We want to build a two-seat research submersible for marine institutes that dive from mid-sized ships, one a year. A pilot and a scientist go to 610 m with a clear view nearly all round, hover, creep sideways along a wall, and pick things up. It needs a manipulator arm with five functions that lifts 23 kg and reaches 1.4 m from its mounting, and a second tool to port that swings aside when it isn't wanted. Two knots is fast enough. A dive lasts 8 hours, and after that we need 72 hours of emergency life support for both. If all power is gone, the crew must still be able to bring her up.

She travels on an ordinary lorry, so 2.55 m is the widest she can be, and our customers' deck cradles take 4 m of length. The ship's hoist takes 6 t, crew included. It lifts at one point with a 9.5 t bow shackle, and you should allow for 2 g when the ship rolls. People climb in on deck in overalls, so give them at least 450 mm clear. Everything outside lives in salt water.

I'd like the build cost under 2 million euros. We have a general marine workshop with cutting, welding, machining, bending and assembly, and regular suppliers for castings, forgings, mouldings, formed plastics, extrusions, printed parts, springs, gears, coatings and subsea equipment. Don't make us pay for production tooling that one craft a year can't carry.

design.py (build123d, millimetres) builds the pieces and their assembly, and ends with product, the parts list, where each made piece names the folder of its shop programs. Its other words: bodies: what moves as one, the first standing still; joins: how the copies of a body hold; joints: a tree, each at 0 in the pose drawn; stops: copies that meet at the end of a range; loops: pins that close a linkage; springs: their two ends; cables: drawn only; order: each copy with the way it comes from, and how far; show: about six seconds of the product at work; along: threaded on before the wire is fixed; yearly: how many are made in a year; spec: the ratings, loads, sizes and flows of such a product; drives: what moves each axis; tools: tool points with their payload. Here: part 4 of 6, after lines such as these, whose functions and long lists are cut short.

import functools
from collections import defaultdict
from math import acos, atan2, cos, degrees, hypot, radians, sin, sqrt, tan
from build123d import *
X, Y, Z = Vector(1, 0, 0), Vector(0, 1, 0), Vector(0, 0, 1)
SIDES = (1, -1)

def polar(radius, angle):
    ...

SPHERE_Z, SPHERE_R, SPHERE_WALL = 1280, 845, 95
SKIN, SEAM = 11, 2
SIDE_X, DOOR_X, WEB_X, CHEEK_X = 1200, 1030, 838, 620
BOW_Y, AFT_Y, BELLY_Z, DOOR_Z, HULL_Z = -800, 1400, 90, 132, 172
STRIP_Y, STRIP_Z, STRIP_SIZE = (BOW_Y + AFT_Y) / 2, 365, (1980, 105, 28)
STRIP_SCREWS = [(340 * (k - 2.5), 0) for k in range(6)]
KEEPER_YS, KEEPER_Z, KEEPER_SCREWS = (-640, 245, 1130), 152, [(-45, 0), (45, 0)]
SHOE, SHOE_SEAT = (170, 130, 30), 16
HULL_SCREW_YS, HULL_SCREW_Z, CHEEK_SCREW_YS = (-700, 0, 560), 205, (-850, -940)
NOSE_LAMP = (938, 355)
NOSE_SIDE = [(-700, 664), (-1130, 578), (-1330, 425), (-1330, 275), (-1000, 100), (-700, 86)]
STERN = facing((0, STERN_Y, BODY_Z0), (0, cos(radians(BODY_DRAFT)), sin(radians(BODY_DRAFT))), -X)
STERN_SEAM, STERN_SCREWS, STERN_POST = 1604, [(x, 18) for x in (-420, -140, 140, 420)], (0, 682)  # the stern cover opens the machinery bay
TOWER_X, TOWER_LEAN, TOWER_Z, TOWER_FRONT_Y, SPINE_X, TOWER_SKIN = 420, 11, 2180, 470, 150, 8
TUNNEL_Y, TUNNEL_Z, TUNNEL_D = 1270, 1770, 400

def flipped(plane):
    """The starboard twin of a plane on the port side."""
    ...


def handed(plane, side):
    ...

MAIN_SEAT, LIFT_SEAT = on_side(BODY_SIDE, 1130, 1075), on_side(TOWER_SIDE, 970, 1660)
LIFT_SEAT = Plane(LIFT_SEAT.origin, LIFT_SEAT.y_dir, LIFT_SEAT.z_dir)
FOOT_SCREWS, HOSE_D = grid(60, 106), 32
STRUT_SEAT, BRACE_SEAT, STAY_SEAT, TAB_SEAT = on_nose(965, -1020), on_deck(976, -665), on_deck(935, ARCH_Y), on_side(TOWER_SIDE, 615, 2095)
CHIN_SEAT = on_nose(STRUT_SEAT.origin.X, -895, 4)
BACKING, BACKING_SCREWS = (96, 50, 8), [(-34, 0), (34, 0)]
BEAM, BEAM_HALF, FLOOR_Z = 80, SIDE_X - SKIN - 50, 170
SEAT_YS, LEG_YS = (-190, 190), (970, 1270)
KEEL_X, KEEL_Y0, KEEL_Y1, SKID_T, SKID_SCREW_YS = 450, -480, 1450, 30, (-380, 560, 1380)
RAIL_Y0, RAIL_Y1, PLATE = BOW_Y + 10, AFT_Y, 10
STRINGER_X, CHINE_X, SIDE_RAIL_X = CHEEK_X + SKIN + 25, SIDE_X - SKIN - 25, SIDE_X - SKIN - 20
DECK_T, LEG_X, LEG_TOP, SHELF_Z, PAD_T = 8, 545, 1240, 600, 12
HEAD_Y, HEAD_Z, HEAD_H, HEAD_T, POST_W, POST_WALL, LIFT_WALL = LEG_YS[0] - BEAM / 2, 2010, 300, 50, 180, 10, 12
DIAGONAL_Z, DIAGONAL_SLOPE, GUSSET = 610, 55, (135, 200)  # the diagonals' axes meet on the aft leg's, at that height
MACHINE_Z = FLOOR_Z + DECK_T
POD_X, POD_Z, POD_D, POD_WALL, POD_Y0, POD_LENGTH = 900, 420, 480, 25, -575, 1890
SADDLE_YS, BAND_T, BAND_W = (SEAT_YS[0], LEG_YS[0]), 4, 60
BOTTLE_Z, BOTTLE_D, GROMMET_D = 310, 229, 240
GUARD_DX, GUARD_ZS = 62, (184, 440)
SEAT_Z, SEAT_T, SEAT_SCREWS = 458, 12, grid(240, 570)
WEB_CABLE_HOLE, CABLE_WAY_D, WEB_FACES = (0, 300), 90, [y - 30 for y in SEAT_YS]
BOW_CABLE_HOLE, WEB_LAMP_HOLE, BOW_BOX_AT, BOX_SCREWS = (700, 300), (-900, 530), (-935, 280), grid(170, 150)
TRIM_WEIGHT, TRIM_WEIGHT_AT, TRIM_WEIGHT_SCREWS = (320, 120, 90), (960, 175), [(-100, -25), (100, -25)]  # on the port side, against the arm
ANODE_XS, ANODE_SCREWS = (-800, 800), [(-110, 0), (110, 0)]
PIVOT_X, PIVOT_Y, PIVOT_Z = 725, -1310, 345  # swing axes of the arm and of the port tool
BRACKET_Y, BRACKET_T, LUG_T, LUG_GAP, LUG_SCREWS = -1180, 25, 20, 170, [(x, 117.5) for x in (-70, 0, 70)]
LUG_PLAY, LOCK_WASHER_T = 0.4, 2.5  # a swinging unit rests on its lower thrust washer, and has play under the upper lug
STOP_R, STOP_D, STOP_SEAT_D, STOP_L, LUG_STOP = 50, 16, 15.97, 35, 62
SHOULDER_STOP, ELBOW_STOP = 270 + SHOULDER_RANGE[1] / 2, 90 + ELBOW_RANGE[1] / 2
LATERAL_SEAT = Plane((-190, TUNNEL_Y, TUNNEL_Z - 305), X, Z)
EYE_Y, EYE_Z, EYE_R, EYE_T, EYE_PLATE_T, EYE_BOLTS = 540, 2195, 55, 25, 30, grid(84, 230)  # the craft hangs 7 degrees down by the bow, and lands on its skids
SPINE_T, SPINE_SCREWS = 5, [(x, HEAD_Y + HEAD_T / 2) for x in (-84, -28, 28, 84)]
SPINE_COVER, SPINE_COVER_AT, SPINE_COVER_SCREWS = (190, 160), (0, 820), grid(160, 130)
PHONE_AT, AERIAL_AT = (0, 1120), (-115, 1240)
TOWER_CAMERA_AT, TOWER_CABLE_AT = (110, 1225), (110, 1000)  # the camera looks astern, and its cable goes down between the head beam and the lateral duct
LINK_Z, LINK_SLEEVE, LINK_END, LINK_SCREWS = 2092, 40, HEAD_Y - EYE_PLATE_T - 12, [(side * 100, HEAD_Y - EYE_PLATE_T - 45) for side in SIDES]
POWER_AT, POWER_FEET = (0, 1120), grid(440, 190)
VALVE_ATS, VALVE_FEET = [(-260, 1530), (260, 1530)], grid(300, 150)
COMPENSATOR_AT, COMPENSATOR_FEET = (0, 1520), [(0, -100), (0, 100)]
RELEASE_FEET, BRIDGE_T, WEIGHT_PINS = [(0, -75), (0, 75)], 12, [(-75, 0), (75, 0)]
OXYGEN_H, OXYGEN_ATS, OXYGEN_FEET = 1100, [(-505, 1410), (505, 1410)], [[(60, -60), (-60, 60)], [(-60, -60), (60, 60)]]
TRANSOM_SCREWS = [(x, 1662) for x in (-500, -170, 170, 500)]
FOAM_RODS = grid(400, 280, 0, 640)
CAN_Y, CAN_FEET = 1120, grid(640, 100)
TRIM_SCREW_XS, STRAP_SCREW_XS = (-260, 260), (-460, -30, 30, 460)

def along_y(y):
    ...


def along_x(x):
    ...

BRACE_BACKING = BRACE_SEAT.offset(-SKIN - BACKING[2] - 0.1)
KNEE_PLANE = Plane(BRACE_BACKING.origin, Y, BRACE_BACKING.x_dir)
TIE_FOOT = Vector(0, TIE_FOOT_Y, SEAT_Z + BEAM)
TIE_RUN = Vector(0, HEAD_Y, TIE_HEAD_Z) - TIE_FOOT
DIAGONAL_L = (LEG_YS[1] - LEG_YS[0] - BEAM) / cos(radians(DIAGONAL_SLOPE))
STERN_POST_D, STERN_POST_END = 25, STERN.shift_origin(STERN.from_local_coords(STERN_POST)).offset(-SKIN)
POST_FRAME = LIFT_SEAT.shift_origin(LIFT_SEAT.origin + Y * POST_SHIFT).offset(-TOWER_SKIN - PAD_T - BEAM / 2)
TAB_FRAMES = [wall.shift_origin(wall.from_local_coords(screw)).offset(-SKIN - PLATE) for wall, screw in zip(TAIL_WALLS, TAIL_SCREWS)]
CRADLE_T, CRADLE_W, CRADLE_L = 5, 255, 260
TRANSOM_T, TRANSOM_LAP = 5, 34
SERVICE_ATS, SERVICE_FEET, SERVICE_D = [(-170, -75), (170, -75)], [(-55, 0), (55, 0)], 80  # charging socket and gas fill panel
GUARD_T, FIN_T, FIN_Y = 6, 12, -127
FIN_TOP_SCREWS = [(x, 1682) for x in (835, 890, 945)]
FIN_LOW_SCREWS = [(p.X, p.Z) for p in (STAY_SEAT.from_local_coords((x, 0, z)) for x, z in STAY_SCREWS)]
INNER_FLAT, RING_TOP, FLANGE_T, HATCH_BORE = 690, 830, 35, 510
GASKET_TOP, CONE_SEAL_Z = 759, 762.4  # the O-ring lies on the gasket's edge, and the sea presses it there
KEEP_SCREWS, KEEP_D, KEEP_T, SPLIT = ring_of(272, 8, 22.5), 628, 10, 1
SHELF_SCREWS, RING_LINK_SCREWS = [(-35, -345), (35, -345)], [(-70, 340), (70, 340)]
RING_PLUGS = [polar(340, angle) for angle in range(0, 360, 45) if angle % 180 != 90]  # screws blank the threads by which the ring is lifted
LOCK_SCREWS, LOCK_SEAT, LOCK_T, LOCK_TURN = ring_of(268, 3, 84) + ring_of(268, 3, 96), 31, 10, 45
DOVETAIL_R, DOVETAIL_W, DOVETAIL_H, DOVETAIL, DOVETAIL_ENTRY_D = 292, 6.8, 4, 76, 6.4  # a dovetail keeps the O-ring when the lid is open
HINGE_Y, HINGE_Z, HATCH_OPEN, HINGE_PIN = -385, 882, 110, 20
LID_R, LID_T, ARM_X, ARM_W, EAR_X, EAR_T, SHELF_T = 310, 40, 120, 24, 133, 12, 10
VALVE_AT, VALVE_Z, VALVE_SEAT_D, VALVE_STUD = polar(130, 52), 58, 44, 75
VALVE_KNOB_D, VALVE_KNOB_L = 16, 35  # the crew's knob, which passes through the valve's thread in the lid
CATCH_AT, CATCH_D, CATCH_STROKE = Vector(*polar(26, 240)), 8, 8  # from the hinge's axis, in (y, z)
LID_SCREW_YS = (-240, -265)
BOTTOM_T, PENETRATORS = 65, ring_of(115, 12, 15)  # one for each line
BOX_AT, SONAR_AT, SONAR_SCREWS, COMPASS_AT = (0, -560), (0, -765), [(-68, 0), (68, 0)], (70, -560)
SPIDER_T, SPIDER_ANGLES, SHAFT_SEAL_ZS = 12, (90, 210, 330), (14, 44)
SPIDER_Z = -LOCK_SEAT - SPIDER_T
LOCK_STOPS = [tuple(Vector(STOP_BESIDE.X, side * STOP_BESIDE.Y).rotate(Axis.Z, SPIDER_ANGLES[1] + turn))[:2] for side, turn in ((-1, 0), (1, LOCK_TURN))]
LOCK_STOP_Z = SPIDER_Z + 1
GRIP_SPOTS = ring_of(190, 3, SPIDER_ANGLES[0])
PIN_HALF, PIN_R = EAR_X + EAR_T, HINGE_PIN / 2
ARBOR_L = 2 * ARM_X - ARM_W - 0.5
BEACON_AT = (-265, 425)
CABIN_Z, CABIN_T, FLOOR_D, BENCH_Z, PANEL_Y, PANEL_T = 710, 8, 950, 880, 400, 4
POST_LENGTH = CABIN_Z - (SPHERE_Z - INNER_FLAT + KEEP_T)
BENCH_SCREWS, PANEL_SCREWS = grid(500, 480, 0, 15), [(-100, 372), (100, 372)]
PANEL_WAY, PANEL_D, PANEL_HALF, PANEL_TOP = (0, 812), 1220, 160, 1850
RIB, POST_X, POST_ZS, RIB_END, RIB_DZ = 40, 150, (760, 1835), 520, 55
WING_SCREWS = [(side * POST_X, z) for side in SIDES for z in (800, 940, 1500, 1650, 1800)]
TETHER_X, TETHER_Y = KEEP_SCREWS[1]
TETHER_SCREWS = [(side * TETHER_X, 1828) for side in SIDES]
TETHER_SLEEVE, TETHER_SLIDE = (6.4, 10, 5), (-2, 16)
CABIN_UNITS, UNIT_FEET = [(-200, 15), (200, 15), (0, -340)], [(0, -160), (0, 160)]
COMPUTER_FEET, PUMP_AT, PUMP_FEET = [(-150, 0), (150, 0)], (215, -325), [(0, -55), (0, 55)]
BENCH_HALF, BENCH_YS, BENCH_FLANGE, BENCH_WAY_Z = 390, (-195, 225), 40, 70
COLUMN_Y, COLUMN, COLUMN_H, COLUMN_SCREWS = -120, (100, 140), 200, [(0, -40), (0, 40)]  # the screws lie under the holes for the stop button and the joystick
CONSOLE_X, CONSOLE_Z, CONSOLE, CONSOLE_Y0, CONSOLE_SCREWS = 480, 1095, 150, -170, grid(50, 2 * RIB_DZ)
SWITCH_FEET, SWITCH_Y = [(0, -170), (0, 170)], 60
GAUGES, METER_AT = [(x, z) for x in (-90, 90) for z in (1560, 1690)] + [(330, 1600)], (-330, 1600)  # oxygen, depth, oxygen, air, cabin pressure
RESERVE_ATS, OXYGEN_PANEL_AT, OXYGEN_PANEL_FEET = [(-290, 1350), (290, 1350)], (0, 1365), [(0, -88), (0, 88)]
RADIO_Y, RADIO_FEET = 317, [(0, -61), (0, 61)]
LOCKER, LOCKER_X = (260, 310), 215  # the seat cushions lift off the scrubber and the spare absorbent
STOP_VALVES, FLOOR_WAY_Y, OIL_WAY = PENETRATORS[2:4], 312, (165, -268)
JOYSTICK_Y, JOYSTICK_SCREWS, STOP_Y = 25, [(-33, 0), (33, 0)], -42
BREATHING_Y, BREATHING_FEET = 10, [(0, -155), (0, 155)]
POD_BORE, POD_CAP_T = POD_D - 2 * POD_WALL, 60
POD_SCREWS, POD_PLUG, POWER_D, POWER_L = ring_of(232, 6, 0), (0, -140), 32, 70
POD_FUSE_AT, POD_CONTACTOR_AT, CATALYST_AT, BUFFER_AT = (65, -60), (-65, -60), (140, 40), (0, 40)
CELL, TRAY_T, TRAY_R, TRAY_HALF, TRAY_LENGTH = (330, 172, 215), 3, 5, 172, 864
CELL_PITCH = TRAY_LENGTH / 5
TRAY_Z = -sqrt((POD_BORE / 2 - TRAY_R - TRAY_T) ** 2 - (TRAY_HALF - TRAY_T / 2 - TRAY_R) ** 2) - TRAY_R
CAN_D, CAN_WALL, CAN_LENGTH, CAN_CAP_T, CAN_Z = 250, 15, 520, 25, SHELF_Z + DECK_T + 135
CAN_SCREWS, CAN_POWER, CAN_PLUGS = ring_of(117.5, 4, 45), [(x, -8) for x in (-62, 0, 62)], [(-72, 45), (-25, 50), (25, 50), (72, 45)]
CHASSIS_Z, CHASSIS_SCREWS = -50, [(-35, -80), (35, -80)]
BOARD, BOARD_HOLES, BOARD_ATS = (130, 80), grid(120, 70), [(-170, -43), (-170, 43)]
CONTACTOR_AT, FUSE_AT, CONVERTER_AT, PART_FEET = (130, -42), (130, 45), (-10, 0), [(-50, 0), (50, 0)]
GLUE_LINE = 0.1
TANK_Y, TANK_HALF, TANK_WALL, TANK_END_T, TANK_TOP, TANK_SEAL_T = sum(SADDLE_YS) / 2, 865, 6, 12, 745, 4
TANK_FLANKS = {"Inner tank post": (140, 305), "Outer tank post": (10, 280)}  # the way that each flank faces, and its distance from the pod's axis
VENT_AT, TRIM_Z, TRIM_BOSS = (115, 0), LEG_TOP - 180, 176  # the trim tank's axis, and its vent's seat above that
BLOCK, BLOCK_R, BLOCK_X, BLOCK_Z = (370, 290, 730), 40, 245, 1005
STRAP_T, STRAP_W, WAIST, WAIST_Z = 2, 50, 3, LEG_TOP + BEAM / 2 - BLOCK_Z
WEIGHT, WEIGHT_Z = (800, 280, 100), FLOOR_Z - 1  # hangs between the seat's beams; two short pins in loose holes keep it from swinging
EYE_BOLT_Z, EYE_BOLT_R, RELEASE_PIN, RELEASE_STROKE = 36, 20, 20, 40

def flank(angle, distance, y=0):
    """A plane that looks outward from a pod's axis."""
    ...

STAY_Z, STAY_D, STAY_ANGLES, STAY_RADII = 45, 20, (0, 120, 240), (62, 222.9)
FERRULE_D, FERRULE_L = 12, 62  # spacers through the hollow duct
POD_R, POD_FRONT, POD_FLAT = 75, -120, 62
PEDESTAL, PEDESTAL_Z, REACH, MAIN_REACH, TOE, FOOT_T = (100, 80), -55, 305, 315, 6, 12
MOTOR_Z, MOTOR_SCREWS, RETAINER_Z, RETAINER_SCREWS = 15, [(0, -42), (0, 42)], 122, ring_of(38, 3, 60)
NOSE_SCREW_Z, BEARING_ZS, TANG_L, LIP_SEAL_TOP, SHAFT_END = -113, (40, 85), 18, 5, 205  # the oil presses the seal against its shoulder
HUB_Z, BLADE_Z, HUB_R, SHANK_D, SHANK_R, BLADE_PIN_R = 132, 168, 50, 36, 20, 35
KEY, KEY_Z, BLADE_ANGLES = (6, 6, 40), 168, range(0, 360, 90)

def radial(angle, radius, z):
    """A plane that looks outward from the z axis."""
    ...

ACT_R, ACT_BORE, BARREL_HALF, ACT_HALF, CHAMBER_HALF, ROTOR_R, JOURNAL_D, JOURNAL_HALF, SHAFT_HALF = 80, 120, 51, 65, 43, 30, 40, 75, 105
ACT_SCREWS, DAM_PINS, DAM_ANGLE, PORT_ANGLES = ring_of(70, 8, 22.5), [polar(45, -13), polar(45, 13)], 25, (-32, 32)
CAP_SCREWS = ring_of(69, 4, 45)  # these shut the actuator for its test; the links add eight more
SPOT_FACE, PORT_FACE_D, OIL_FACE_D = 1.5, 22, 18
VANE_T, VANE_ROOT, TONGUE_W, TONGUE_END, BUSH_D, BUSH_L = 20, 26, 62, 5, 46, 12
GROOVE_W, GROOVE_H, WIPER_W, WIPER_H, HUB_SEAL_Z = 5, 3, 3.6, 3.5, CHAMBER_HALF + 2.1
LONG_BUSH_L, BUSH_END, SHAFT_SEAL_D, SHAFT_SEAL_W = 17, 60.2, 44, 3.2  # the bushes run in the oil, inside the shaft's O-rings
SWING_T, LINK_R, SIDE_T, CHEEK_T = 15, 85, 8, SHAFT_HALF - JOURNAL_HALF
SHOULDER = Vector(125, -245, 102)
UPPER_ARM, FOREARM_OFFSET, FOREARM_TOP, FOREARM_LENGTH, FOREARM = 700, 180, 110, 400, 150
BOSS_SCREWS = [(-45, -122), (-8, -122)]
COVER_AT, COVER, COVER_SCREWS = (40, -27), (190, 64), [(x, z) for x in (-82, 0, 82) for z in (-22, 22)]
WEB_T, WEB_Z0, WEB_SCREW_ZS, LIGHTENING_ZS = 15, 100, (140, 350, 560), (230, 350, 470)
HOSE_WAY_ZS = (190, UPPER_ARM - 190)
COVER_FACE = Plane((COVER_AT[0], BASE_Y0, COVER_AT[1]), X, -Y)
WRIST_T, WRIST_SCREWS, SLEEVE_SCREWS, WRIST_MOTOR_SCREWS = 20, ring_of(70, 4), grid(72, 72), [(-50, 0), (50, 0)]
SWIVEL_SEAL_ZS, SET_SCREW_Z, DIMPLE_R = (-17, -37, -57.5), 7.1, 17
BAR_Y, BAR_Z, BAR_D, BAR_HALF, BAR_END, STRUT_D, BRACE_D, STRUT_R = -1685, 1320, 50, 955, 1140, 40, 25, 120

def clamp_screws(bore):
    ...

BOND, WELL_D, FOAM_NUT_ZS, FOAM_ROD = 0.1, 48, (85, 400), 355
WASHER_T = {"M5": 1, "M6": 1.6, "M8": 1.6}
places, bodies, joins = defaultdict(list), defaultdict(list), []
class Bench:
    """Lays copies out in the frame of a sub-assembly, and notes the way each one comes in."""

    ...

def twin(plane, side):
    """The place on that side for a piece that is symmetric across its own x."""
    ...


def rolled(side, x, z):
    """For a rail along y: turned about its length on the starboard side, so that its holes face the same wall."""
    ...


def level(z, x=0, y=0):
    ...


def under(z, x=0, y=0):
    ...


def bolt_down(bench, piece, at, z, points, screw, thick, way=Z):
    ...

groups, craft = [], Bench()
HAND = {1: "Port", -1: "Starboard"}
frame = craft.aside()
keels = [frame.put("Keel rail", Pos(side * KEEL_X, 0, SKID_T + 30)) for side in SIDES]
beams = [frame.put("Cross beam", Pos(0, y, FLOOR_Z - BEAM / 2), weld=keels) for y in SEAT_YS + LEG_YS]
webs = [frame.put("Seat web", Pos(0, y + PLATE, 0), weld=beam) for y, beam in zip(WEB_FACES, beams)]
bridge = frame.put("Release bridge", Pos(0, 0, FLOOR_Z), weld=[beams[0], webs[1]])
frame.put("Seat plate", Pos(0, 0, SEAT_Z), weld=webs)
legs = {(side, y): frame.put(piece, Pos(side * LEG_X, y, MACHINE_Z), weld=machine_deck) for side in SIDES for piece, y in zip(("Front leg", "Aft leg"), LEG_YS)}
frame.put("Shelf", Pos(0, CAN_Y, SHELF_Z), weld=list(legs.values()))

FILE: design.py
for side in SIDES:
    girder = frame.put("Girder", Pos(side * LEG_X, 0, SEAT_Z + BEAM / 2), weld=[*webs, legs[side, LEG_YS[0]]])
    frame.put("Tie", Plane(TIE_FOOT + X * side * LEG_X, TIE_RUN, X.cross(TIE_RUN)), weld=[girder, legs[side, LEG_YS[0]]])
    for way in SIDES:
        run = Vector(0, way * cos(radians(DIAGONAL_SLOPE)), sin(radians(DIAGONAL_SLOPE)))
        foot = Vector(side * LEG_X, LEG_YS[1], DIAGONAL_Z) - run * (way * BEAM / 2 / abs(run.Y) + DIAGONAL_L * (way > 0))
        frame.put("Diagonal", Plane(foot, run, X.cross(run) * way), X * side, weld=[legs[side, y] for y in LEG_YS])
    seat = handed(MAIN_SEAT, side).offset(-SKIN - PAD_T)
    rail = frame.put("Thruster rail", seat.offset(-30), seat.z_dir, weld=[legs[side, y] for y in LEG_YS])
    frame.put("Thruster pad", seat, seat.z_dir, weld=rail)
top_rails = [frame.put("Top rail", Pos(0, y, LEG_TOP + BEAM / 2), weld=[legs[side, y] for side in SIDES]) for y in LEG_YS]
for side in SIDES:
    for y, rail, way in zip(LEG_YS, top_rails, (-Y, Y)):
        frame.put("Gusset", Plane((side * (LEG_X - 30), y + side * PLATE / 2, LEG_TOP), X * -side, Y * -side), way, weld=[legs[side, y], rail])
top_bars = [frame.put("Top bar", Pos(side * (LEG_X - 165), 0, LEG_TOP + BEAM / 2), weld=top_rails) for side in SIDES]
frame.put("Stern post", STERN_POST_END, Y, weld=top_rails[1])
stand = frame.put("Thruster stand", Pos(LATERAL_SEAT.origin.X, TUNNEL_Y, LEG_TOP + BEAM), weld=top_rails[1])
frame.put("Thruster pad", LATERAL_SEAT.offset(-PAD_T), weld=stand)
posts = [frame.put("Tower post", handed(POST_FRAME, side), weld=[top_rails[0], top_bar]) for side, top_bar in zip(SIDES, top_bars)]
for side, post in zip(SIDES, posts):
    seat = handed(LIFT_SEAT, side).offset(-TOWER_SKIN - PAD_T)
    frame.put("Thruster pad", seat, seat.z_dir, weld=post)
frame.put("Head beam", Pos(0, HEAD_Y + HEAD_T, HEAD_Z), -Y, weld=posts)
pod_clamps, bulkheads, bow_webs, lower_lugs = {}, {}, {}, {}
for side, keel in zip(SIDES, keels):
    about = Rot(0, 0, 90 - 90 * side)
    cradle = frame.at(Pos(side * KEEL_X, SEAT_YS[0] - BEAM / 2, BELLY_Z))
    cradle_floor = cradle.put("Cradle floor", way=-Y, weld=keel)
    for hand in SIDES:
        cradle.put("Cradle cheek", Pos(hand * (CRADLE_W + CRADLE_T) / 2, 0, 0), -Y, weld=[cradle_floor, beams[0]])
    chine = frame.put("Chine", rolled(side, CHINE_X, KEEPER_Z), X * side, weld=beams)
    low = frame.put("Bow stringer", Pos(side * STRINGER_X, 0, FLOOR_Z - BEAM / 2), -Y, weld=beams[0])
    stringer = frame.put("Stringer", rolled(side, STRINGER_X, HULL_SCREW_Z), weld=[*beams, low])
    saddles = [frame.put("Saddle", Pos(0, y + side * PLATE / 2, 0) * about, weld=beam) for y, beam in zip(SADDLE_YS, beams[::2])]
    pod_clamps[side] = []
    for y, saddle in zip(SADDLE_YS, saddles):
        band = frame.at(Pos(side * POD_X, y, POD_Z) * about)
        pod_clamps[side].append(band.put("Pod clamp", weld=saddle))
        for piece, (angle, distance) in TANK_FLANKS.items():
            seat = flank(angle, distance - TANK_WALL)
            band.put(piece, seat, seat.z_dir, 60, weld=pod_clamps[side][-1])
    side_rail = frame.put("Side rail", rolled(side, SIDE_RAIL_X, STRIP_Z), X * side, weld=saddles)
    for piece, plane, rail in zip(("Inner tab", "Outer tab"), TAB_FRAMES, (stringer, side_rail)):
        frame.put(piece, handed(plane, side), Y, weld=rail)
    bulkheads[side] = frame.put("Bow bulkhead", Pos(0, BOW_Y + PLATE * (side > 0), 0) * about, -Y, weld=[chine, low, stringer, side_rail])
    bow_webs[side] = frame.put("Bow web", Pos(WEB_X - PLATE if side > 0 else -WEB_X, 0, 0), -Y, weld=bulkheads[side])
    frame.put("Bow brace", Pos(side * (WEB_X + 30), 0, 430), X * side, weld=[bulkheads[side], bow_webs[side]])
    for seat in (STRUT_SEAT, CHIN_SEAT):
        frame.put("Nose knee", handed(seat, side).offset(-SKIN - PAD_T), X * side, weld=bow_webs[side])
    knee = frame.put("Brace knee", KNEE_PLANE if side > 0 else Plane(flipped(KNEE_PLANE).origin, Y, -flipped(KNEE_PLANE).z_dir), weld=bulkheads[side])
    frame.put("Backing plate", twin(BRACE_BACKING, side), weld=knee)
    frame.put("Cheek bar", rolled(side, STRINGER_X, HULL_SCREW_Z), -Y, weld=bulkheads[side])
    back = frame.put("Bracket back", Pos(side * PIVOT_X, BRACKET_Y - BRACKET_T / 2, PIVOT_Z - LUG_GAP / 2 - LUG_T - 10), -Y, weld=bow_webs[side])
    lower_lugs[side] = frame.put("Lower lug", Pos(side * PIVOT_X, PIVOT_Y, PIVOT_Z - LUG_GAP / 2 - LUG_T), -Y, weld=back)
craft.steps += frame.steps

# Skids, batteries and gas
pod_ends, cell_rows = {}, {}

def shut_pod(bench, cap, way):
    """Gives a cap its seal, and screws it to the tube's end."""
    cap.put("O ring 438x5", Pos(0, 0, 2), -Z, 30)
    end = Bench(cap.frame, steps=bench.steps)
    end.fit(cap, "pod cap", way)
    end.screw("Screw M8x80", level(POD_CAP_T), POD_SCREWS)


for web, y, way in zip(webs, (WEB_FACES[0], WEB_FACES[1] + PLATE), (-Y, Y)):
    craft.put("Grommet 84x90", Plane((0, y, WEB_CABLE_HOLE[1]), X, way), [way * 300, Z * 2500], press=web)
for side in SIDES:
    craft.put("Skid", Pos(side * KEEL_X, 0, 0), -Z, 200)
    craft.washed("Screw M6x25", under(14, side * KEEL_X), [(0, -y) for y in SKID_SCREW_YS], 50)
    for y in LEG_YS[1:] + SEAT_YS:
        face = under(FLOOR_Z - BEAM, side * ANODE_XS[1], y)
        craft.put("Anode", face, -Z, 200)
        craft.screw("Screw M5x10", face.offset(4), ANODE_SCREWS)
    pod = craft.aside(Pos(side * POD_X, POD_Y0, POD_Z))
    tube = pod.put("Pod tube", along_y(0))
    for turn in (0, 180):
        pod.put("Cell packing", Pos(0, TRAY_LENGTH, 0) * Rot(0, 0, turn), -Y, 2000, glue=tube)
    cap = pod.aside(Plane((0, 0, 0), -X, -Y))
    cap.put("Pod cap")
    cap.screw("Relief valve", level(POD_CAP_T), [POD_PLUG])
    shut_pod(pod, cap, Z)
    craft.fit(pod, "pod", Y, 2600)
    joins += [[tube, clamp, "clamp"] for clamp in pod_clamps[side]]
    cell_rows[side] = []
    for row in (1, 2):
        tray = craft.aside(Pos(side * POD_X, POD_Y0 + row * TRAY_LENGTH, POD_Z + TRAY_Z))
        carrier = tray.put("Battery tray", rests=tube)
        for y in (CELL_PITCH * (k - 4.5) for k in range(5)):
            tray.put("Battery", Pos(0, y, 0), rests=carrier)
            cell_rows[side].append(tray.point(0, y, CELL[2] + 14))
        craft.fit(tray, "battery tray", Y, 2600)
    cap = pod_ends[side] = pod.aside(along_y(POD_LENGTH))
    inner, lid = cap.at(Plane((0, 0, 0), -X, -Z)), cap.put("Power cap")
    inner.put("Cell buffer", Pos(*BUFFER_AT), glue=lid)
    for piece, at in (("Fuse", POD_FUSE_AT), ("Pod contactor", POD_CONTACTOR_AT)):
        bolt_down(inner, piece, at, 0, PART_FEET, "Screw M4x10", 5)
    inner.screw("Catalyst", level(0), [CATALYST_AT])
    cap.screw("Power connector", level(POD_CAP_T), [POD_PLUG])
    shut_pod(craft, cap, Z)
    about = craft.at(Rot(0, 0, 90 - 90 * side))
    for y0, y1 in ((SEAT_YS[1], LEG_YS[0]), LEG_YS):
        about.put("Long bilge foam" if y0 < LEG_YS[0] else "Short bilge foam", Pos(0, side * (y0 + y1) / 2, 0), -Z, 400, glue=tube)
    tank = about.aside(Pos(POD_X, side * TANK_Y, POD_Z))
    hood = tank.put("Soft tank")
    for y, way in ((TANK_HALF + GLUE_LINE, Y), (-TANK_HALF - GLUE_LINE - TANK_END_T, -Y)):
        tank.put("Tank seal", Pos(0, y, 0), -Z, glue=tank.put("Tank end", Pos(0, y, 0), way, glue=hood))
    tank.put("Vent valve", Pos(*VENT_AT, TANK_TOP - POD_Z), glue=hood)
    craft.fit(tank, "soft tank")
    for place in TANK_FLANKS.values():
        Bench(tank.frame, steps=craft.steps).washed("Button screw M6x20", flank(*place), [(y - TANK_Y, 0) for y in SADDLE_YS])
    craft.put("Grommet 84x90", Plane((side * BOW_CABLE_HOLE[0], BOW_Y, BOW_CABLE_HOLE[1]), X, -Y), [-Y * 60, Z * 1500], press=bulkheads[side])
    craft.put("Grommet 24x30", Plane((side * WEB_X, *WEB_LAMP_HOLE), Y, X * side), X * side, press=bow_webs[side])
    grommets = [craft.put("Grommet 224x240", Plane((side * KEEL_X, WEB_FACES[0], BOTTLE_Z), X, -Y), -Y, press=webs[0]),
                craft.put("Grommet 224x240", Plane((side * KEEL_X, WEB_FACES[1] + PLATE, BOTTLE_Z), X, Y), [Y * 300, X * -side * 300, Z * 2500], press=webs[1])]
    bottle = craft.at(Plane((side * KEEL_X, 770, BOTTLE_Z), X, -Y))
    bottle.put("Gas bottle", travel=2400, press=grommets)  # two rubber collars grip it, and its guard shuts it in
    bottle.put("Bottle valve", Pos(0, 0, 1325) * Rot(0, 0, 90), travel=400)
    for dx in (-GUARD_DX, GUARD_DX):
        craft.put("Guard hoop", Pos(side * KEEL_X + dx, WEB_FACES[0], 0), -Y)
        craft.screw("Screw M8x25", along_y(WEB_FACES[0] + PLATE), [(side * KEEL_X + dx, -z) for z in GUARD_ZS], then=[X * 1.1 * dx, Z * 1500])

# Machinery
seat = Plane((TRIM_WEIGHT_AT[0], BOW_Y + PLATE, TRIM_WEIGHT_AT[1]), -X, Y)
craft.put("Trim weight", seat, -Z, 400)
craft.screw("Screw M10x100", seat.offset(TRIM_WEIGHT[2]), TRIM_WEIGHT_SCREWS, then=[-Z * 400])
for spot in WEIGHT_PINS:
    craft.put("Dowel 16x35", Pos(*spot, FLOOR_Z + BRIDGE_T - STOP_L), travel=60, press=bridge)
release = [craft.lay("Release unit", Pos(0, 0, FLOOR_Z + BRIDGE_T)), craft.lay("Release pin", Pos(0, 0, FLOOR_Z + BRIDGE_T), "release pin")]
craft.step(release)
craft.screw("Screw M12x25", level(FLOOR_Z + BRIDGE_T + 14), RELEASE_FEET)
craft.put("Keel foam", travel=2400)
craft.put("Belly foam", way=-Z, travel=300)
craft.screw(f"Stud M12x{FOAM_ROD}", level((sum(FOAM_NUT_ZS) + FOAM_ROD) / 2), FOAM_RODS, 1400)
for seat in (under(FOAM_NUT_ZS[0]), level(FOAM_NUT_ZS[1])):
    spots = [(x, y * seat.z_dir.Z) for x, y in FOAM_RODS]
    craft.screw("Wide washer", seat, spots, 900)
    craft.screw("Nut M12", seat.offset(3), spots, 900)
craft.put("Power unit", Pos(*POWER_AT, MACHINE_Z), Y)
craft.screw("Screw M8x25", level(MACHINE_Z + 15, *POWER_AT), POWER_FEET[::2], then=[Y * 1500])
craft.screw("Screw M8x25", level(MACHINE_Z + 15, *POWER_AT), POWER_FEET[1::2], then=[Y * -115, Z * 2500])
craft.put("Trim tank", Pos(0, CAN_Y, TRIM_Z), Y)
for y, way_out in zip(LEG_YS, ([Y * -60, Z * 2500], [Y * 2500])):
    craft.screw("Screw M10x20", under(LEG_TOP - 10, 0, y), [(x, 0) for x in TRIM_SCREW_XS], then=way_out)
craft.screw("Trim vent", level(TRIM_Z + TRIM_BOSS, 0, CAN_Y), travel=1500)

can = craft.aside(Pos(0, CAN_Y, CAN_Z))
can.put("Can tube", along_x(-CAN_LENGTH / 2))
for side in SIDES:
    face = Plane((side * CAN_LENGTH / 2, 0, 0), Y * side, X * side)
    cap = can.aside(face)
    cap.put("Connector cap" if side > 0 else "Can cap")
    cap.put("O ring 214x3.5", Pos(0, 0, -9.1), -Z, 30)
    if side > 0:
        cap.screw("Connector", level(CAN_CAP_T), CAN_PLUGS)
        cap.screw("Power connector", level(CAN_CAP_T), CAN_POWER)
        can_plugs, can_power = [cap.point(*p, CAN_CAP_T + 60) for p in CAN_PLUGS], [cap.point(*p, CAN_CAP_T + POWER_L) for p in CAN_POWER]
        rack = Bench(can.frame, steps=cap.steps)
        rack.put("Chassis", way=-X)
        rack.screw("Screw M6x16", Plane((CAN_LENGTH / 2 - 22, 0, 0), -Y, -X), CHASSIS_SCREWS)
        for piece, at in (("Contactor", CONTACTOR_AT), ("Fuse", FUSE_AT), ("Converter", CONVERTER_AT)):
            bolt_down(rack, piece, at, CHASSIS_Z, PART_FEET, "Screw M4x10", 5)
        for at in BOARD_ATS:
            rack.screw("Board spacer", level(CHASSIS_Z, *at), BOARD_HOLES)
            bolt_down(rack, "Valve driver", at, CHASSIS_Z + 6, BOARD_HOLES, "Screw M3x12", 1.6)
    can.fit(cap, "can cap", X * side)
    end = can.at(face)
    end.screw("Screw M6x40", level(CAN_CAP_T), CAN_SCREWS[:2])
    end.put("Can foot", Pos(0, 0, CAN_CAP_T), -Y)
    end.screw("Screw M6x40", level(CAN_CAP_T + 4), CAN_SCREWS[2:])
craft.fit(can, "electronics bottle", Y)
craft.screw("Screw M8x14", level(SHELF_Z + DECK_T + 4, 0, CAN_Y), CAN_FEET)
craft.put("Compensator", Pos(*COMPENSATOR_AT, MACHINE_Z), Y)
craft.screw("Screw M8x20", level(MACHINE_Z + 10, *COMPENSATOR_AT), COMPENSATOR_FEET, then=[X * 100, Z * 2500])
for at in VALVE_ATS:
    bolt_down(craft, "Valve pack", at, MACHINE_Z, VALVE_FEET, "Screw M8x20", 12)
for at, feet in zip(OXYGEN_ATS, OXYGEN_FEET):
    bolt_down(craft, "Oxygen bottle", at, MACHINE_Z, feet, "Screw M8x16", 8, Y)
BLOCK_Y = LEG_YS[1] + BEAM / 2
for side in SIDES:
    module = craft.put("Foam block", Pos(side * BLOCK_X, BLOCK_Y + BLOCK[1] / 2, BLOCK_Z), Y)
    craft.put("Foam strap", Pos(side * BLOCK_X, BLOCK_Y, LEG_TOP + BEAM / 2), Y, glue=module)  # bedded in sealant
    craft.screw("Screw M8x12", along_y(BLOCK_Y + STRAP_T), [(side * x, -LEG_TOP - BEAM / 2) for x in STRAP_SCREW_XS[2:]])
craft.put("Transom", way=Y)
craft.screw("Screw M8x14", level(MACHINE_Z + TRANSOM_T), TRANSOM_SCREWS)
service = craft.at(STERN.offset(-SKIN))
for piece, at in zip(("Charging socket", "Fill panel"), SERVICE_ATS):
    bolt_down(service, piece, at, 0, SERVICE_FEET, "Screw M5x10", 4)

# Pontoon shells and the rear fairing
for side in SIDES:
    shell = craft.aside()
    hull = shell.put(f"{HAND[side]} hull")
    shell.put("Backing plate", twin(STAY_SEAT, side).offset(-SKIN - BACKING[2] - 0.1), -Z, glue=hull)
    craft.fit(shell, "hull shell")
    craft.washed("Button screw M6x20", handed(Plane((CHEEK_X, 0, HULL_SCREW_Z), Y, -X), side), [(y, 0) for y in HULL_SCREW_YS])
    box = Plane((side * (WEB_X - PLATE), *BOW_BOX_AT), Z, X * -side)
    craft.put("Junction box", box, [X * -side * 30, Z * 800])
    craft.screw("Screw M6x20", Plane(box.offset(-PLATE).origin, Z, X * side), BOX_SCREWS)
    craft.put(f"{HAND[side]} cheek", way=[X * -side * 230, -Y * 800])
    craft.washed("Button screw M6x20", handed(Plane((CHEEK_X, 0, HULL_SCREW_Z), Y, -X), side), [(y, 0) for y in CHEEK_SCREW_YS])
    shell = craft.aside()
    nose = shell.put(f"{HAND[side]} nose")
    shell.put("Nose lamp", Plane((side * NOSE_LAMP[0], NOSE_SIDE[2][0], NOSE_LAMP[1]), X, -Y), -Y, glue=nose)  # bedded in sealant, it pulls out from ahead
    craft.fit(shell, "nose", -Y)
    chin = handed(CHIN_SEAT, side)
    craft.put("Nose shoe", chin, chin.z_dir, 40)
    craft.washed("Screw M8x40", chin.offset(SHOE_SEAT), BACKING_SCREWS, 60)
    shell = craft.aside()
    shell.put(f"{HAND[side]} tail foam", way=-Y, glue=shell.put(f"{HAND[side]} tail"))
    craft.fit(shell, "tail", Y)
    for plane in TAB_FRAMES:
        craft.washed("Button screw M8x25", handed(plane, side).offset(SKIN + PLATE))
    craft.put(f"{HAND[side]} door", way=X * side)
    wall = Plane((side * SIDE_X, 0, 0), Y, X * side)
    craft.put("Rubbing strip", wall.shift_origin((side * SIDE_X, STRIP_Y, STRIP_Z)), X * side)
    craft.washed("Screw M6x35", wall.shift_origin((side * SIDE_X, STRIP_Y, STRIP_Z)).offset(STRIP_SIZE[2] - 12), STRIP_SCREWS, 60)
    for y in KEEPER_YS:
        spot = wall.shift_origin((side * SIDE_X, y, KEEPER_Z))
        craft.put("Door keeper", spot, X * side)
        craft.screw("Button screw M5x20", spot.offset(3), KEEPER_SCREWS)
craft.put("Fairing", travel=1900)
shell = craft.aside()
shell.put("Stern foam", way=-Y, glue=shell.put("Stern cover"))
craft.fit(shell, "stern cover", Y)
craft.washed("Button screw M5x20", STERN, STERN_SCREWS)
craft.washed("Button screw M8x25", STERN, [STERN_POST])
head, EYE_FACE = craft.aside(), Plane((0, HEAD_Y, HEAD_Z), X, -Y)
eye_plate = head.put("Eye plate", EYE_FACE)
head.put("Lifting eye", way=-Y, weld=eye_plate)
for spot in LINK_SCREWS:
    head.put("Link lug", Pos(*spot, LINK_Z - PAD_T), -Y, weld=eye_plate)
craft.fit(head, "lifting head", -Y)
craft.screw("Screw M20x60", EYE_FACE.offset(EYE_PLATE_T), EYE_BOLTS, 400)


def thruster(seat, body, reach=REACH, toe=0):
    """Builds a thruster on the bench and bolts it to its seat; gives its frame and its motor's two parts."""
    foot = Plane((reach, 0, PEDESTAL_Z), (sin(radians(toe)), 0, cos(radians(toe))), (-cos(radians(toe)), 0, sin(radians(toe))))
    unit = craft.aside(seat.location * foot.location.inverse())
    pod = unit.put("Thruster pod")
    tube = unit.put("Toed pedestal" if toe else "Pedestal", Pos(0, 0, PEDESTAL_Z), X, weld=pod)
    unit.put("Thruster foot", foot, X, weld=tube)
    for angle in STAY_ANGLES:
        spot = radial(angle, STAY_RADII[0], STAY_Z)
        unit.put("Duct stay", spot, spot.z_dir, weld=pod)
    spindle = unit.aside(body=body)
    shaft = spindle.put("Propeller shaft")
    spindle.put("Bearing spacer", Pos(0, 0, BEARING_ZS[0] + 15), body="hull")
    for z, way in zip(BEARING_ZS, (-Z, Z)):
        inner = spindle.lay("Bearing inner ring", Pos(0, 0, z))
        spindle.step([inner, spindle.lay("Bearing outer ring", Pos(0, 0, z), "hull")], way, 200)
        joins.append([inner, shaft, "press"])
    unit.fit(spindle, "spindle")
    gland = unit.aside(Pos(0, 0, RETAINER_Z))
    retainer = gland.put("Seal retainer")
    gland.put("O ring 47x2.5", Pos(0, 0, -10.45), -Z, 30)
    gland.put("Lip seal", Pos(0, 0, LIP_SEAL_TOP - 7), -Z, 60, press=retainer)
    unit.fit(gland, "seal retainer")
    unit.screw("Sunk screw M5x20", level(RETAINER_Z + 8), RETAINER_SCREWS)
    motor = [unit.lay("Motor case"), unit.lay("Motor shaft", body=body)]
    unit.step(motor, -Z)
    unit.screw("Screw M6x20", under(MOTOR_Z - 10), MOTOR_SCREWS, 160)
    unit.put("Pod nose", Pos(0, 0, POD_FRONT), -Z)
    for angle in (90, 270):
        unit.screw("Button screw M5x30", radial(angle, POD_R, NOSE_SCREW_Z))
    unit.put("Duct")
    for angle in STAY_ANGLES:
        unit.screw("Duct sleeve", radial(angle, STAY_RADII[1], STAY_Z))
        unit.washed("Button screw M8x80", radial(angle, STAY_RADII[1] + FERRULE_L, STAY_Z))
    unit.put("Key", radial(0, 7.5, KEY_Z), [X * 10, Z * 400], body=body)
    screw = unit.aside(body=body)
    hub = screw.put("Propeller hub")
    for angle in BLADE_ANGLES:
        screw.put("Blade", Rot(0, 0, angle) * Pos(0, 0, BLADE_Z), Vector(*polar(1, angle)))
        screw.put("Dowel 6x70", Pos(*polar(BLADE_PIN_R, angle), 134), press=hub)
    unit.fit(screw, "propeller")
    turning = unit.at(body=body)
    turning.put("Propeller cap", Pos(0, 0, SHAFT_END))
    turning.screw("Screw M10x35", level(SHAFT_END + 14), travel=70)
    craft.fit(unit, "thruster", *(([Z * 8, Y * 1500],) if seat is LATERAL_SEAT else (seat.z_dir,)))
    for way, row in zip(SIDES, (FOOT_SCREWS[::2], FOOT_SCREWS[1::2])):
        if seat is LATERAL_SEAT:
            craft.screw("Screw M10x25", seat.offset(FOOT_T), row, then=[-X * 1500])
        else:
            craft.screw("Screw M10x35" if toe else "Screw M10x30", seat.offset(FOOT_T), row, then=[seat.y_dir * 50 * way - seat.x_dir * 80, seat.z_dir * 900])
    return unit, motor


thrusters = {"lateral thruster": thruster(LATERAL_SEAT, "lateral thruster")}

# Sphere: bonded and annealed empty, and then fitted with its rings
sphere = craft.aside()
lower, upper = sphere.at(under(SPHERE_Z)), sphere.at(level(SPHERE_Z))
upper.put("Hemisphere", glue=lower.put("Hemisphere"))
CABIN_MIDDLE, CABIN_TOP = Vector(0, 0, SPHERE_Z + 120), CABIN_Z + CABIN_T


def by_hatch(middle, *moves):
    """The way out of the sphere for what has its middle there: those moves, on to the middle of the cabin, and up through the hatch."""
    return [*moves, CABIN_MIDDLE - sum(moves, Vector(middle)), Z * 2000]


def screw_inside(piece, plane, points, travel):
    for spot in points:
        sphere.put(piece, plane.location * Pos(*spot), by_hatch(plane.from_local_coords(spot), plane.z_dir * travel))


def swung_in(middle, at, axis, angle, *moves):
    """What was last put into the sphere passes the hatch turned by that angle, and is swung into its place inside."""
    turned = (Vector(middle) - at).rotate(Axis((0, 0, 0), axis), angle) + at
    sphere.steps[-1] = {"put": sphere.steps[-1]["put"], "turn": {"at": list(at), "axis": list(axis), "angle": angle}, "path": [list(move) for move in by_hatch(turned, *moves)]}


def plug_pole(pole, piece):
    """Sets a plug in the conical opening, and lays the halves of its retaining ring inside."""
    pole.put("Cone gasket")
    pole.put("O ring 660x5", Pos(0, 0, CONE_SEAL_Z))
    plug, face = pole.put(piece), pole.point(0, 0, INNER_FLAT - KEEP_T)
    for side in SIDES:
        pole.put("Retaining ring", Pos(0, 0, INNER_FLAT - KEEP_T) * Rot(0, 0, 90 - 90 * side))
        swung_in(face + X * side * KEEP_D / 4, face - Y * KEEP_D / 2, X * -pole.way(Z).Z, 90)
    return plug


plug_pole(lower, "Bottom plate")
screw_inside("Stud M8x45", level(CABIN_Z - POST_LENGTH + 17), KEEP_SCREWS, 60)
screw_inside("Floor post", level(CABIN_Z - POST_LENGTH), KEEP_SCREWS, 150)
PEN = dict(zip(("telephone", "trunk", "port oxygen", "starboard oxygen", "tower", "aerial", "depth", "starboard lamps", "weight", "jaw", "port lamps", "air"), PENETRATORS))
sphere.screw("Penetrator", under(SEAT_Z + SEAT_T), [(x, -y) for line, (x, y) in PEN.items() if line in ("telephone", "trunk", "tower", "aerial", "starboard lamps", "port lamps")])
sphere.screw("Pipe gland", under(SEAT_Z + SEAT_T), [(x, -y) for line, (x, y) in PEN.items() if line in ("depth", "weight", "jaw", "air")])
hatch_ring = plug_pole(upper, "Hatch ring")
KEEP_FACE = under(SPHERE_Z + INNER_FLAT - KEEP_T)
screw_inside("Screw M8x25", KEEP_FACE, [(x, -y) for x, y in KEEP_SCREWS[:1] + KEEP_SCREWS[3:]], 60)

# Cabin: all of it comes in by the hatch, before the lock ring
for side, piece in zip(SIDES, ("Cabin floor", "Starboard floor")):
    sphere.put(piece, Pos(0, 0, CABIN_Z))
    swung_in((side * FLOOR_D / 4, 0, CABIN_TOP), Vector(0, -FLOOR_D / 2, CABIN_TOP), X, 90)
screw_inside("Sunk screw M8x25", level(CABIN_TOP), KEEP_SCREWS, 60)
PANEL_FACE, PANEL_BACK = Plane.XZ.offset(-PANEL_Y), along_y(PANEL_Y + PANEL_T)
rack = sphere.aside()
rear_panel, front = rack.put("Rear panel"), rack.at(PANEL_FACE)
bolt_down(front, "Oxygen panel", OXYGEN_PANEL_AT, 0, OXYGEN_PANEL_FEET, "Screw M5x10", 4)
front.screw("Gauge", level(0), GAUGES[:4])
rack.screw("Nut M10", PANEL_BACK, [(x, -z) for x, z in GAUGES[:4]])
front.put("Grommet 84x90", Pos(*PANEL_WAY), press=rear_panel)
sphere.fit(rack, "rear panel", by_hatch((0, PANEL_Y, SPHERE_Z), Z * 10))
screw_inside("Screw M6x12", level(CABIN_TOP + PANEL_T), PANEL_SCREWS, 60)
for side in SIDES:
    sphere.put("Panel tether", Pos(side * TETHER_X, 0, 0), by_hatch((side * TETHER_X, TETHER_Y, PANEL_TOP), Vector(0, -20, -20)))
    screw_inside("Screw M8x30", KEEP_FACE.offset(4), [(side * TETHER_X, -TETHER_Y)], 40)
for piece, height in (("Tether sleeve", 0), ("Tether washer", TETHER_SLEEVE[2]), ("Screw M6x12", TETHER_SLEEVE[2] + WASHER_T["M6"])):
    screw_inside(piece, PANEL_FACE.offset(height), TETHER_SCREWS, 60)
wings = {}
for side, dial, (dial_x, dial_z), (x, z) in zip(SIDES, ("Gauge", "Meter"), (GAUGES[4], METER_AT), RESERVE_ATS[::-1]):
    rack = sphere.aside()
    wing = wings[side] = rack.put("Panel wing", Pos(0, PANEL_Y + PANEL_T * (side > 0), 0) * Rot(0, 0, 90 - 90 * side))
    post = rack.put("Panel post", Pos(side * POST_X, PANEL_Y + PANEL_T + RIB / 2, POST_ZS[0]), Y, weld=wing)
    for dz in (-RIB_DZ, RIB_DZ):
        rack.put("Panel rib", Plane((side * (POST_X + RIB / 2), PANEL_Y + PANEL_T + RIB / 2, CONSOLE_Z + dz), Y, X * side), Y, weld=[wing, post])
    front, rear = rack.at(PANEL_FACE), rack.at(PANEL_BACK)
    rear.put("Emergency battery", Pos(x, -z))
    front.screw("Button screw M6x16", level(0, x, z), UNIT_FEET)
    rear.screw("Nut M6", level(4, x, -z), UNIT_FEET)
    front.screw(dial, level(0, dial_x, dial_z))
    rear.screw("Nut M10", level(0, dial_x, -dial_z))
    rear.put("Grommet 44x50", Pos(side * CONSOLE_X, -CONSOLE_Z), press=wing)
    sphere.fit(rack, "panel wing")  # its post hooks in behind the rear panel
    swung_in((side * (POST_X - RIB / 2 + PANEL_D / 2) / 2, PANEL_Y + RIB / 2, SPHERE_Z), Vector(side * (PANEL_HALF + SPLIT), PANEL_Y, 0), Z * -side, 15, Vector(side * 35, -10, 0), -Y * 300)
screw_inside("Button screw M6x16", PANEL_FACE, WING_SCREWS, 100)
for side, piece in zip(SIDES, ("Telephone set", "Radio")):
    desk, foot = sphere.aside(), Plane((side * CONSOLE_X, PANEL_Y, CONSOLE_Z), X, -Y)
    console = desk.put("Side console", Pos(side * CONSOLE_X, 0, CONSOLE_Z))
    desk.put("Console foot", foot, Y, weld=console)
    desk.put("Console end", foot.offset(PANEL_Y - CONSOLE_Y0), -Y, weld=console)
    bolt_down(desk, "Switch panel", (side * CONSOLE_X, SWITCH_Y), CONSOLE_Z + CONSOLE / 2, SWITCH_FEET, "Screw M5x10", 4)
    bolt_down(desk, piece, (side * CONSOLE_X, RADIO_Y), CONSOLE_Z + CONSOLE / 2, RADIO_FEET, "Screw M5x10", 4)
    sphere.fit(desk, "side console")
    swung_in((side * CONSOLE_X, (CONSOLE_Y0 + PANEL_Y) / 2, CONSOLE_Z + 25), Vector(0, PANEL_Y, SPHERE_Z), -X, 60)
    screw_inside("Screw M8x20", foot.offset(CABIN_T), CONSOLE_SCREWS, 660)
    below = under(CONSOLE_Z - CONSOLE / 2, side * CONSOLE_X, BREATHING_Y)
    for item, face, spots in (("Breathing set", below, [(0, 0)]), ("Screw M5x10", below.offset(4), BREATHING_FEET)):
        for spot in spots:
            sphere.put(item, face.location * Pos(*spot), by_hatch(face.from_local_coords(spot), -Z * 30, X * -side * 220))
sphere.screw("Hull stop valve", level(SEAT_Z + SEAT_T + BOTTOM_T), STOP_VALVES, 2000)
for piece, at, feet in zip(("Scrubber", "Spare absorbent", "Computer", "Hand pump"), (*CABIN_UNITS, PUMP_AT), (UNIT_FEET, UNIT_FEET, COMPUTER_FEET, PUMP_FEET)):
    screw_inside(piece, level(CABIN_TOP), [at], 400)
    screw_inside("Screw M6x12", level(CABIN_TOP + 4, *at), feet, 400)
bench = sphere.aside()
seat_box = bench.put("Bench", Pos(0, 0, CABIN_TOP))
for y, way in zip(BENCH_YS, (-Y, Y)):
    bench.put("Grommet 44x50", Plane(Vector(0, y, CABIN_TOP + BENCH_WAY_Z) + way * 2, X, way), way, press=seat_box)
bench.put("Grommet 44x50", under(BENCH_Z - 4, 0, COLUMN_Y), -Z, press=seat_box)
sphere.fit(bench, "bench")
swung_in((0, sum(BENCH_YS) / 2, CABIN_TOP + 25), Vector(BENCH_HALF, 0, BENCH_Z), Y, 90, Z * 60)
screw_inside("Screw M6x12", level(CABIN_TOP + 4), BENCH_SCREWS, 400)
desk, DESK_Z = sphere.aside(), BENCH_Z + COLUMN_H + 4
column = desk.put("Console column", Pos(0, COLUMN_Y, BENCH_Z + CABIN_T), weld=desk.put("Column foot", Pos(0, COLUMN_Y, BENCH_Z)))
desk.put("Console lid", Pos(0, COLUMN_Y, BENCH_Z + COLUMN_H), weld=column)
sphere.fit(desk, "console column", by_hatch((0, COLUMN_Y, BENCH_Z), Z * 300))
screw_inside("Screw M6x16", level(BENCH_Z + CABIN_T, 0, COLUMN_Y), COLUMN_SCREWS, 300)
screw_inside("Joystick", level(DESK_Z), [(0, COLUMN_Y + JOYSTICK_Y)], 100)
screw_inside("Screw M4x10", level(DESK_Z + 4, 0, COLUMN_Y + JOYSTICK_Y), JOYSTICK_SCREWS, 300)
screw_inside("Stop button", level(DESK_Z), [(0, COLUMN_Y + STOP_Y)], 300)
for side in SIDES:
    seat, back = Vector(side * LOCKER_X, CABIN_UNITS[0][1], BENCH_Z), Vector(side * LOCKER_X, PANEL_Y, 1220)
    sphere.put("Seat cushion", Pos(seat), by_hatch(seat, Z * 400), rests=seat_box)
    sphere.put("Back cushion", Plane(back, X, -Y), by_hatch(back - Y * 45, -Y * 100), glue=wings[side])
bolt_down(upper, "Lock ring", (0, 0), RING_TOP - LOCK_SEAT, LOCK_SCREWS, "Screw M6x20", LOCK_T)
upper.screw("Button screw M8x16", level(RING_TOP), RING_PLUGS)
upper.put("O ring 585x5", Pos(0, 0, RING_TOP - DOVETAIL_H / 2), travel=30, snap=hatch_ring)
craft.fit(sphere, "sphere", [Vector(0, -15, 50), -Y * 2600])
craft.screw("Screw M12x30", under(SEAT_Z), SEAT_SCREWS, 600)
ballast = craft.aside(Pos(0, 0, WEIGHT_Z), "drop weight")
ballast.put("Drop weight", Pos(0, 0, -WEIGHT[2]))
eye_bolt = ballast.put("Eye bolt")
craft.fit(ballast, "drop weight", -Z, 300)
craft.steps[-1]["aside"] = {release[1]: [RELEASE_STROKE, 0, 0]}

# Hatch and top instruments
top = craft.at(level(SPHERE_Z))
SHELF_TOP = RING_TOP + SHELF_T
cover = top.aside(Pos(0, 0, RING_TOP), "hatch")
lid = cover.put("Lid")
cover.screw("Hatch valve", level(VALVE_Z), [VALVE_AT], 100 + VALVE_KNOB_L)
lock_stops = [cover.put("Dowel 10x50", Pos(*spot, LOCK_STOP_Z), -Z, press=lid) for spot in LOCK_STOPS]
lock = cover.aside(body="lock")
lock.put("Lock shaft")
lock_seals = [lock.put("O ring 20x3", Pos(0, 0, z), -Z, 120) for z in SHAFT_SEAL_ZS[::-1]]
cover.fit(lock, "lock shaft")
bars = cover.at(body="lock")
spider = bars.put("Lock spider", Pos(0, 0, SPIDER_Z), -Z)
bars.put("Lock washer", under(SPIDER_Z), -Z)
bars.screw("Screw M10x20", under(SPIDER_Z - LOCK_WASHER_T))
bars.screw("Grip", under(SPIDER_Z), [(x, -y) for x, y in GRIP_SPOTS])
top.fit(cover, "lid")
top.steps[-1]["turn"] = {"at": [0, 0, SPHERE_Z], "axis": [0, 0, 1], "angle": 30}  # the bars go in between the lugs
fork = top.aside()
link = fork.put("Hatch link", Pos(0, 0, RING_TOP))
for spot in LINK_SCREWS:
    fork.put("Grommet 20x30", Pos(*spot, SHELF_TOP), press=link)
top.fit(fork, "hatch link")
top.screw("Screw M12x25", level(SHELF_TOP), RING_LINK_SCREWS)
craft.screw("Link sleeve", level(LINK_Z), LINK_SCREWS, 200)
craft.screw("Wide washer", level(LINK_Z + LINK_SLEEVE), LINK_SCREWS, 200)
craft.screw("Screw M12x55", level(LINK_Z + LINK_SLEEVE + 3), LINK_SCREWS, 200)
top.screw("Beacon", level(SHELF_TOP), [BEACON_AT])
prow = top.aside()
instrument_shelf = prow.put("Instrument shelf", Pos(0, 0, RING_TOP))
for piece, x in (("Catch ear", EAR_X), ("Hinge ear", -PIN_HALF)):
    prow.put(piece, along_x(x).shift_origin((x, HINGE_Y, HINGE_Z)), weld=instrument_shelf)
prow.put("Junction box", under(RING_TOP, *BOX_AT), -Z)
prow.screw("Screw M6x20", level(SHELF_TOP, *BOX_AT), BOX_SCREWS)
bolt_down(prow, "Sonar", SONAR_AT, SHELF_TOP, SONAR_SCREWS, "Screw M6x16", 6)
prow.screw("Compass", level(SHELF_TOP), [COMPASS_AT])
top.fit(prow, "instrument shelf")
top.screw("Screw M12x25", level(SHELF_TOP), SHELF_SCREWS)
coil = top.aside(Pos(0, HINGE_Y, HINGE_Z))
hatch_spring = coil.put("Hatch spring")
coil.put("Spring arbor", along_x(-ARBOR_L / 2), X)
top.fit(coil, "hatch spring")
lid_arms, leaf = [], top.at(Pos(0, 0, RING_TOP), "hatch")
for side in SIDES:
    lid_arms.append(leaf.put("Lid arm", Pos(side * ARM_X, HINGE_Y, HINGE_Z - RING_TOP)))
    leaf.screw("Screw M8x30", level(LID_T + 16, side * ARM_X), [(0, y) for y in LID_SCREW_YS])
hinge = top.at(along_x(0).shift_origin((0, HINGE_Y, HINGE_Z)))
hinge.put("Hinge pin", travel=300)
for end in (level(PIN_HALF), under(-PIN_HALF)):
    hinge.screw("Hinge washer", end)
    hinge.screw("Screw M8x16", end.offset(2))
catch = hinge.at(level(PIN_HALF, CATCH_AT.X, CATCH_AT.Y))
plunger = [catch.lay("Plunger body"), catch.lay("Plunger pin", body="catch")]
catch.step(plunger, Z, 200)

# Tower, outer thrusters and the guards round the sphere
for side in SIDES:
    shell = craft.aside()
    tower = shell.put(f"{HAND[side]} tower")
    shell.put("Backing plate", handed(TAB_SEAT, side).offset(-TOWER_SKIN - BACKING[2]), X * -side, glue=tower)
    for place in ("tower", "brow"):
        shell.put(f"{HAND[side]} {place} foam", way=X * -side, glue=tower)
    craft.fit(shell, "tower shell", X * side)
ridge = craft.aside()
spine = ridge.put("Spine")
tower_camera = ridge.at(Pos(*TOWER_CAMERA_AT, TOWER_Z) * Rot(0, 0, 180))  # goes on before the telephone, whose guard overhangs it
tower_camera.put("Tower camera")
tower_camera.screw("Screw M6x16", under(-SPINE_T), clamp_screws(BAR_D))
ridge.put("Grommet 24x30", Pos(*TOWER_CABLE_AT, TOWER_Z), press=spine)
for piece, (x, y) in (("Telephone head", PHONE_AT), ("Aerial", AERIAL_AT)):
    ridge.screw(piece, level(TOWER_Z, x, y))
    ridge.screw("Nut M12", under(TOWER_Z - SPINE_T, x, y))
bolt_down(ridge, "Spine cover", SPINE_COVER_AT, TOWER_Z, SPINE_COVER_SCREWS, "Button screw M5x10", 3)
craft.fit(ridge, "spine")
craft.screw("Button screw M8x16", level(TOWER_Z), SPINE_SCREWS)
for side in SIDES:
    for kind, seat, rest in (("main", MAIN_SEAT, (MAIN_REACH, TOE)), ("vertical", LIFT_SEAT, ())):
        body = f"{HAND[side].lower()} {kind} thruster"
        thrusters[body] = thruster(handed(seat, side), body, *rest)
    seat = twin(STAY_SEAT, side)
    craft.put("Stay", seat, [Z * 70, X * side * 800])
    craft.screw("Screw M8x25", seat.offset(GUARD_T), BACKING_SCREWS)
    guard = craft.aside()
    plate = guard.put(f"{HAND[side]} name plate")
    guard.put("Name tab", TAB_SEAT if side > 0 else Plane(flipped(TAB_SEAT).origin, Y, -flipped(TAB_SEAT).z_dir).offset(-GUARD_T), X * -side, weld=plate)
    craft.fit(guard, "name plate", [Vector(side * 60, -20, 12), Vector(side * 600, -700, 600)])
    craft.screw("Button screw M8x25", handed(TAB_SEAT, side).offset(GUARD_T), BACKING_SCREWS)
    craft.put("Fin", Pos(0, FIN_Y - FIN_T * (side < 0), 0) * Rot(0, 0, 90 - 90 * side), -Y, 300)
    craft.washed("Button screw M6x20", Plane.XZ.offset(FIN_T - FIN_Y), [(side * x, z) for x, z in FIN_TOP_SCREWS + FIN_LOW_SCREWS])

def actuator(bench, spot, housing, shaft, clock=0):
    """Lays a vane actuator out about z; its housing is turned by clock against its shaft. Gives barrel and rotor."""
    unit = bench.aside(spot, housing)
    rotor = unit.put("Rotor", body=shaft)
    unit.put("Vane", way=-X, body=shaft, glue=rotor)  # its tongue carries the torque; retaining compound seals its root
    unit.put("Vane seal", way=-X, body=shaft)
    case = unit.at(Rot(0, 0, clock))
    barrel = case.put("Barrel")
    stop = case.aside()
    dam = stop.put("Dam")
    stop.put("Dam seal", way=Y)
    for spot in DAM_PINS:
        stop.put("Dowel 10x100", Pos(*spot, -50), press=dam)
    case.fit(stop, "dam")
    for plane in (level(0), under(0)):
        end = case.aside(plane)
        cap = end.put("End cap")
        end.put("O ring 116x2.5", Pos(0, 0, 46.65), -Z, 30)
        end.put("O ring 40x2.5", Pos(0, 0, BUSH_END + SHAFT_SEAL_W / 2), -Z, 30)
        end.put("Long bush", under(BUSH_END), -Z, press=cap)
        end.put("Hub seal", Pos(0, 0, HUB_SEAL_Z - 2.5), -Z, 30)
        case.fit(end, "end cap", plane.z_dir)
        case.screw("Sunk screw M8x30", plane.offset(ACT_HALF), CAP_SCREWS)
    return unit, [barrel, rotor]


def hang(unit, side, name):
    """Sets a swinging unit on its bracket and shuts the upper lug over it; gives the upper stop pin."""
    pivot = craft.at(Pos(side * PIVOT_X, PIVOT_Y, PIVOT_Z))
    pivot.put("Dowel 16x35", Pos(*polar(STOP_R, LUG_STOP), -SHAFT_HALF), press=lower_lugs[side])
    pivot.put("Thrust washer", Pos(0, 0, -LUG_GAP / 2))
    craft.fit(unit, name)
    pivot.put("Thrust washer", Pos(0, 0, LUG_GAP / 2 - 5))
    above = pivot.at(Pos(0, 0, LUG_PLAY))
    lug = above.put("Upper lug" if side < 0 else "Tool lug", Pos(0, 0, LUG_GAP / 2))
    above.screw("Screw M12x40", level(SHAFT_HALF), LUG_SCREWS)
    pin = above.put("Dowel 16x35", Pos(*polar(STOP_R, LUG_STOP), SHAFT_HALF - STOP_L), press=lug)
    pivot.put("Lock washer", Pos(0, 0, SHAFT_HALF))  # keeps the cap off the lug, so that its screw doesn't lift the rotor
    pivot.put("Hub cap", Pos(0, 0, SHAFT_HALF + LOCK_WASHER_T))
    pivot.screw("Screw M10x30", level(SHAFT_HALF + LOCK_WASHER_T + 8))
    return pin


def across(side, x, at=(0, 0, 0)):
    """The face of an arm link that looks along side * x, with v up."""
    return Plane(Vector(at) + X * side * x, Y * side, X * side)


# Arm: the links are built first, and then set on the swing base
arm = craft.aside(Pos(-PIVOT_X, PIVOT_Y, PIVOT_Z), "swing")
ELBOW = SHOULDER + Z * UPPER_ARM
WRIST = ELBOW + Vector(0, -FOREARM_OFFSET, -FOREARM_TOP - FOREARM_LENGTH - WRIST_T)
unit, swing_drive = actuator(arm, Location(), "swing", "hull")
arm.steps += unit.steps
for angle in PORT_ANGLES:
    arm.screw("Banjo", radial(angle, ACT_R - SPOT_FACE, 0))
arm.put("Swing foot", Pos(0, 0, -ACT_HALF - SWING_T), -Z)
arm.screw("Sunk screw M8x45", under(-ACT_HALF - SWING_T), ACT_SCREWS)
arm.put("Shoulder base", way=-Y)
swing_top = arm.put("Swing top", Pos(0, 0, ACT_HALF))
arm.screw("Sunk screw M8x45", level(ACT_HALF + SWING_T), ACT_SCREWS)
arm.screw("Screw M10x35", level(ACT_HALF + SWING_T), BOSS_SCREWS)
arm.put("Base cover", COVER_FACE, -Y)
arm.screw("Button screw M5x10", COVER_FACE.offset(3), COVER_SCREWS)

links = arm.aside(body="upper arm")
arm_side = links.put("Arm side", across(-1, ACT_HALF, SHOULDER))
unit, shoulder_drive = actuator(links, Plane(SHOULDER, Z, X), "upper arm", "swing")
links.fit(unit, "actuator", X)
unit, elbow_drive = actuator(links, Plane(ELBOW, -Z, X), "upper arm", "forearm")
links.fit(unit, "actuator", X)
arm_webs = [links.put("Arm web", Pos(SHOULDER + Y * way * (LINK_R - 12)), X) for way in SIDES]
for z in HOSE_WAY_ZS:
    links.put("Grommet 34x40", Plane(SHOULDER + Vector(0, LINK_R - 12 + WEB_T / 2, z), X, Y), Y, press=arm_webs[0])
links.put("Arm side", across(1, ACT_HALF, SHOULDER), X)
for side in SIDES:
    face = across(side, ACT_HALF + SIDE_T, SHOULDER)
    links.screw("Sunk screw M8x40", face, [(y, z + x) for z in (0, UPPER_ARM) for x, y in ACT_SCREWS])
    links.screw("Sunk screw M6x20", face, [(k * (LINK_R - 12), z) for k in SIDES for z in WEB_SCREW_ZS])
yoke, fore, stop_pins = links.at(body="swing"), links.at(body="forearm"), {}
for side in SIDES:
    x = JOURNAL_HALF if side > 0 else -SHAFT_HALF
    for joint, link, piece, centre, angle in (("shoulder", yoke, "Yoke cheek", SHOULDER, SHOULDER_STOP), ("elbow", fore, "Elbow cheek", ELBOW, ELBOW_STOP)):
        link.put("Cheek washer", across(side, ACT_HALF + SIDE_T, centre), X * side)  # faced to suit, so that the cheek seats on the rotor
        cheek = link.put(piece, across(1, x, centre), X * side)
        stop_pins[joint] = link.put("Dowel 16x35", across(side, ACT_HALF + 0.5, centre + (0, *polar(STOP_R, angle))), X * side, press=cheek)
    yoke.put("Hub cap" if side > 0 else "Shoulder disc", across(side, SHAFT_HALF, SHOULDER), X * side)
    yoke.screw("Screw M10x30" if side > 0 else "Screw M10x35", across(side, SHAFT_HALF + (8 if side > 0 else 15), SHOULDER), travel=120)
    fore.put("Elbow cap", across(side, SHAFT_HALF, ELBOW), X * side)
    fore.screw("Screw M10x30", across(side, SHAFT_HALF + 10, ELBOW))
yoke.screw("Arm compensator", across(-1, SHAFT_HALF + 84, SHOULDER))

wrist = links.aside(Pos(WRIST), "forearm")
sleeve = wrist.put("Wrist sleeve")
wrist.put("Bush", Pos(0, 0, -BUSH_L), press=sleeve)
wrist.put("Bush", under(-63), -Z, press=sleeve)
hand = wrist.aside(body="hand")
spindle = hand.put("Wrist spindle")
for z in SWIVEL_SEAL_ZS[::-1]:
    hand.put("O ring 35x2.5", Pos(0, 0, z), travel=100)
cartridge = hand.aside()
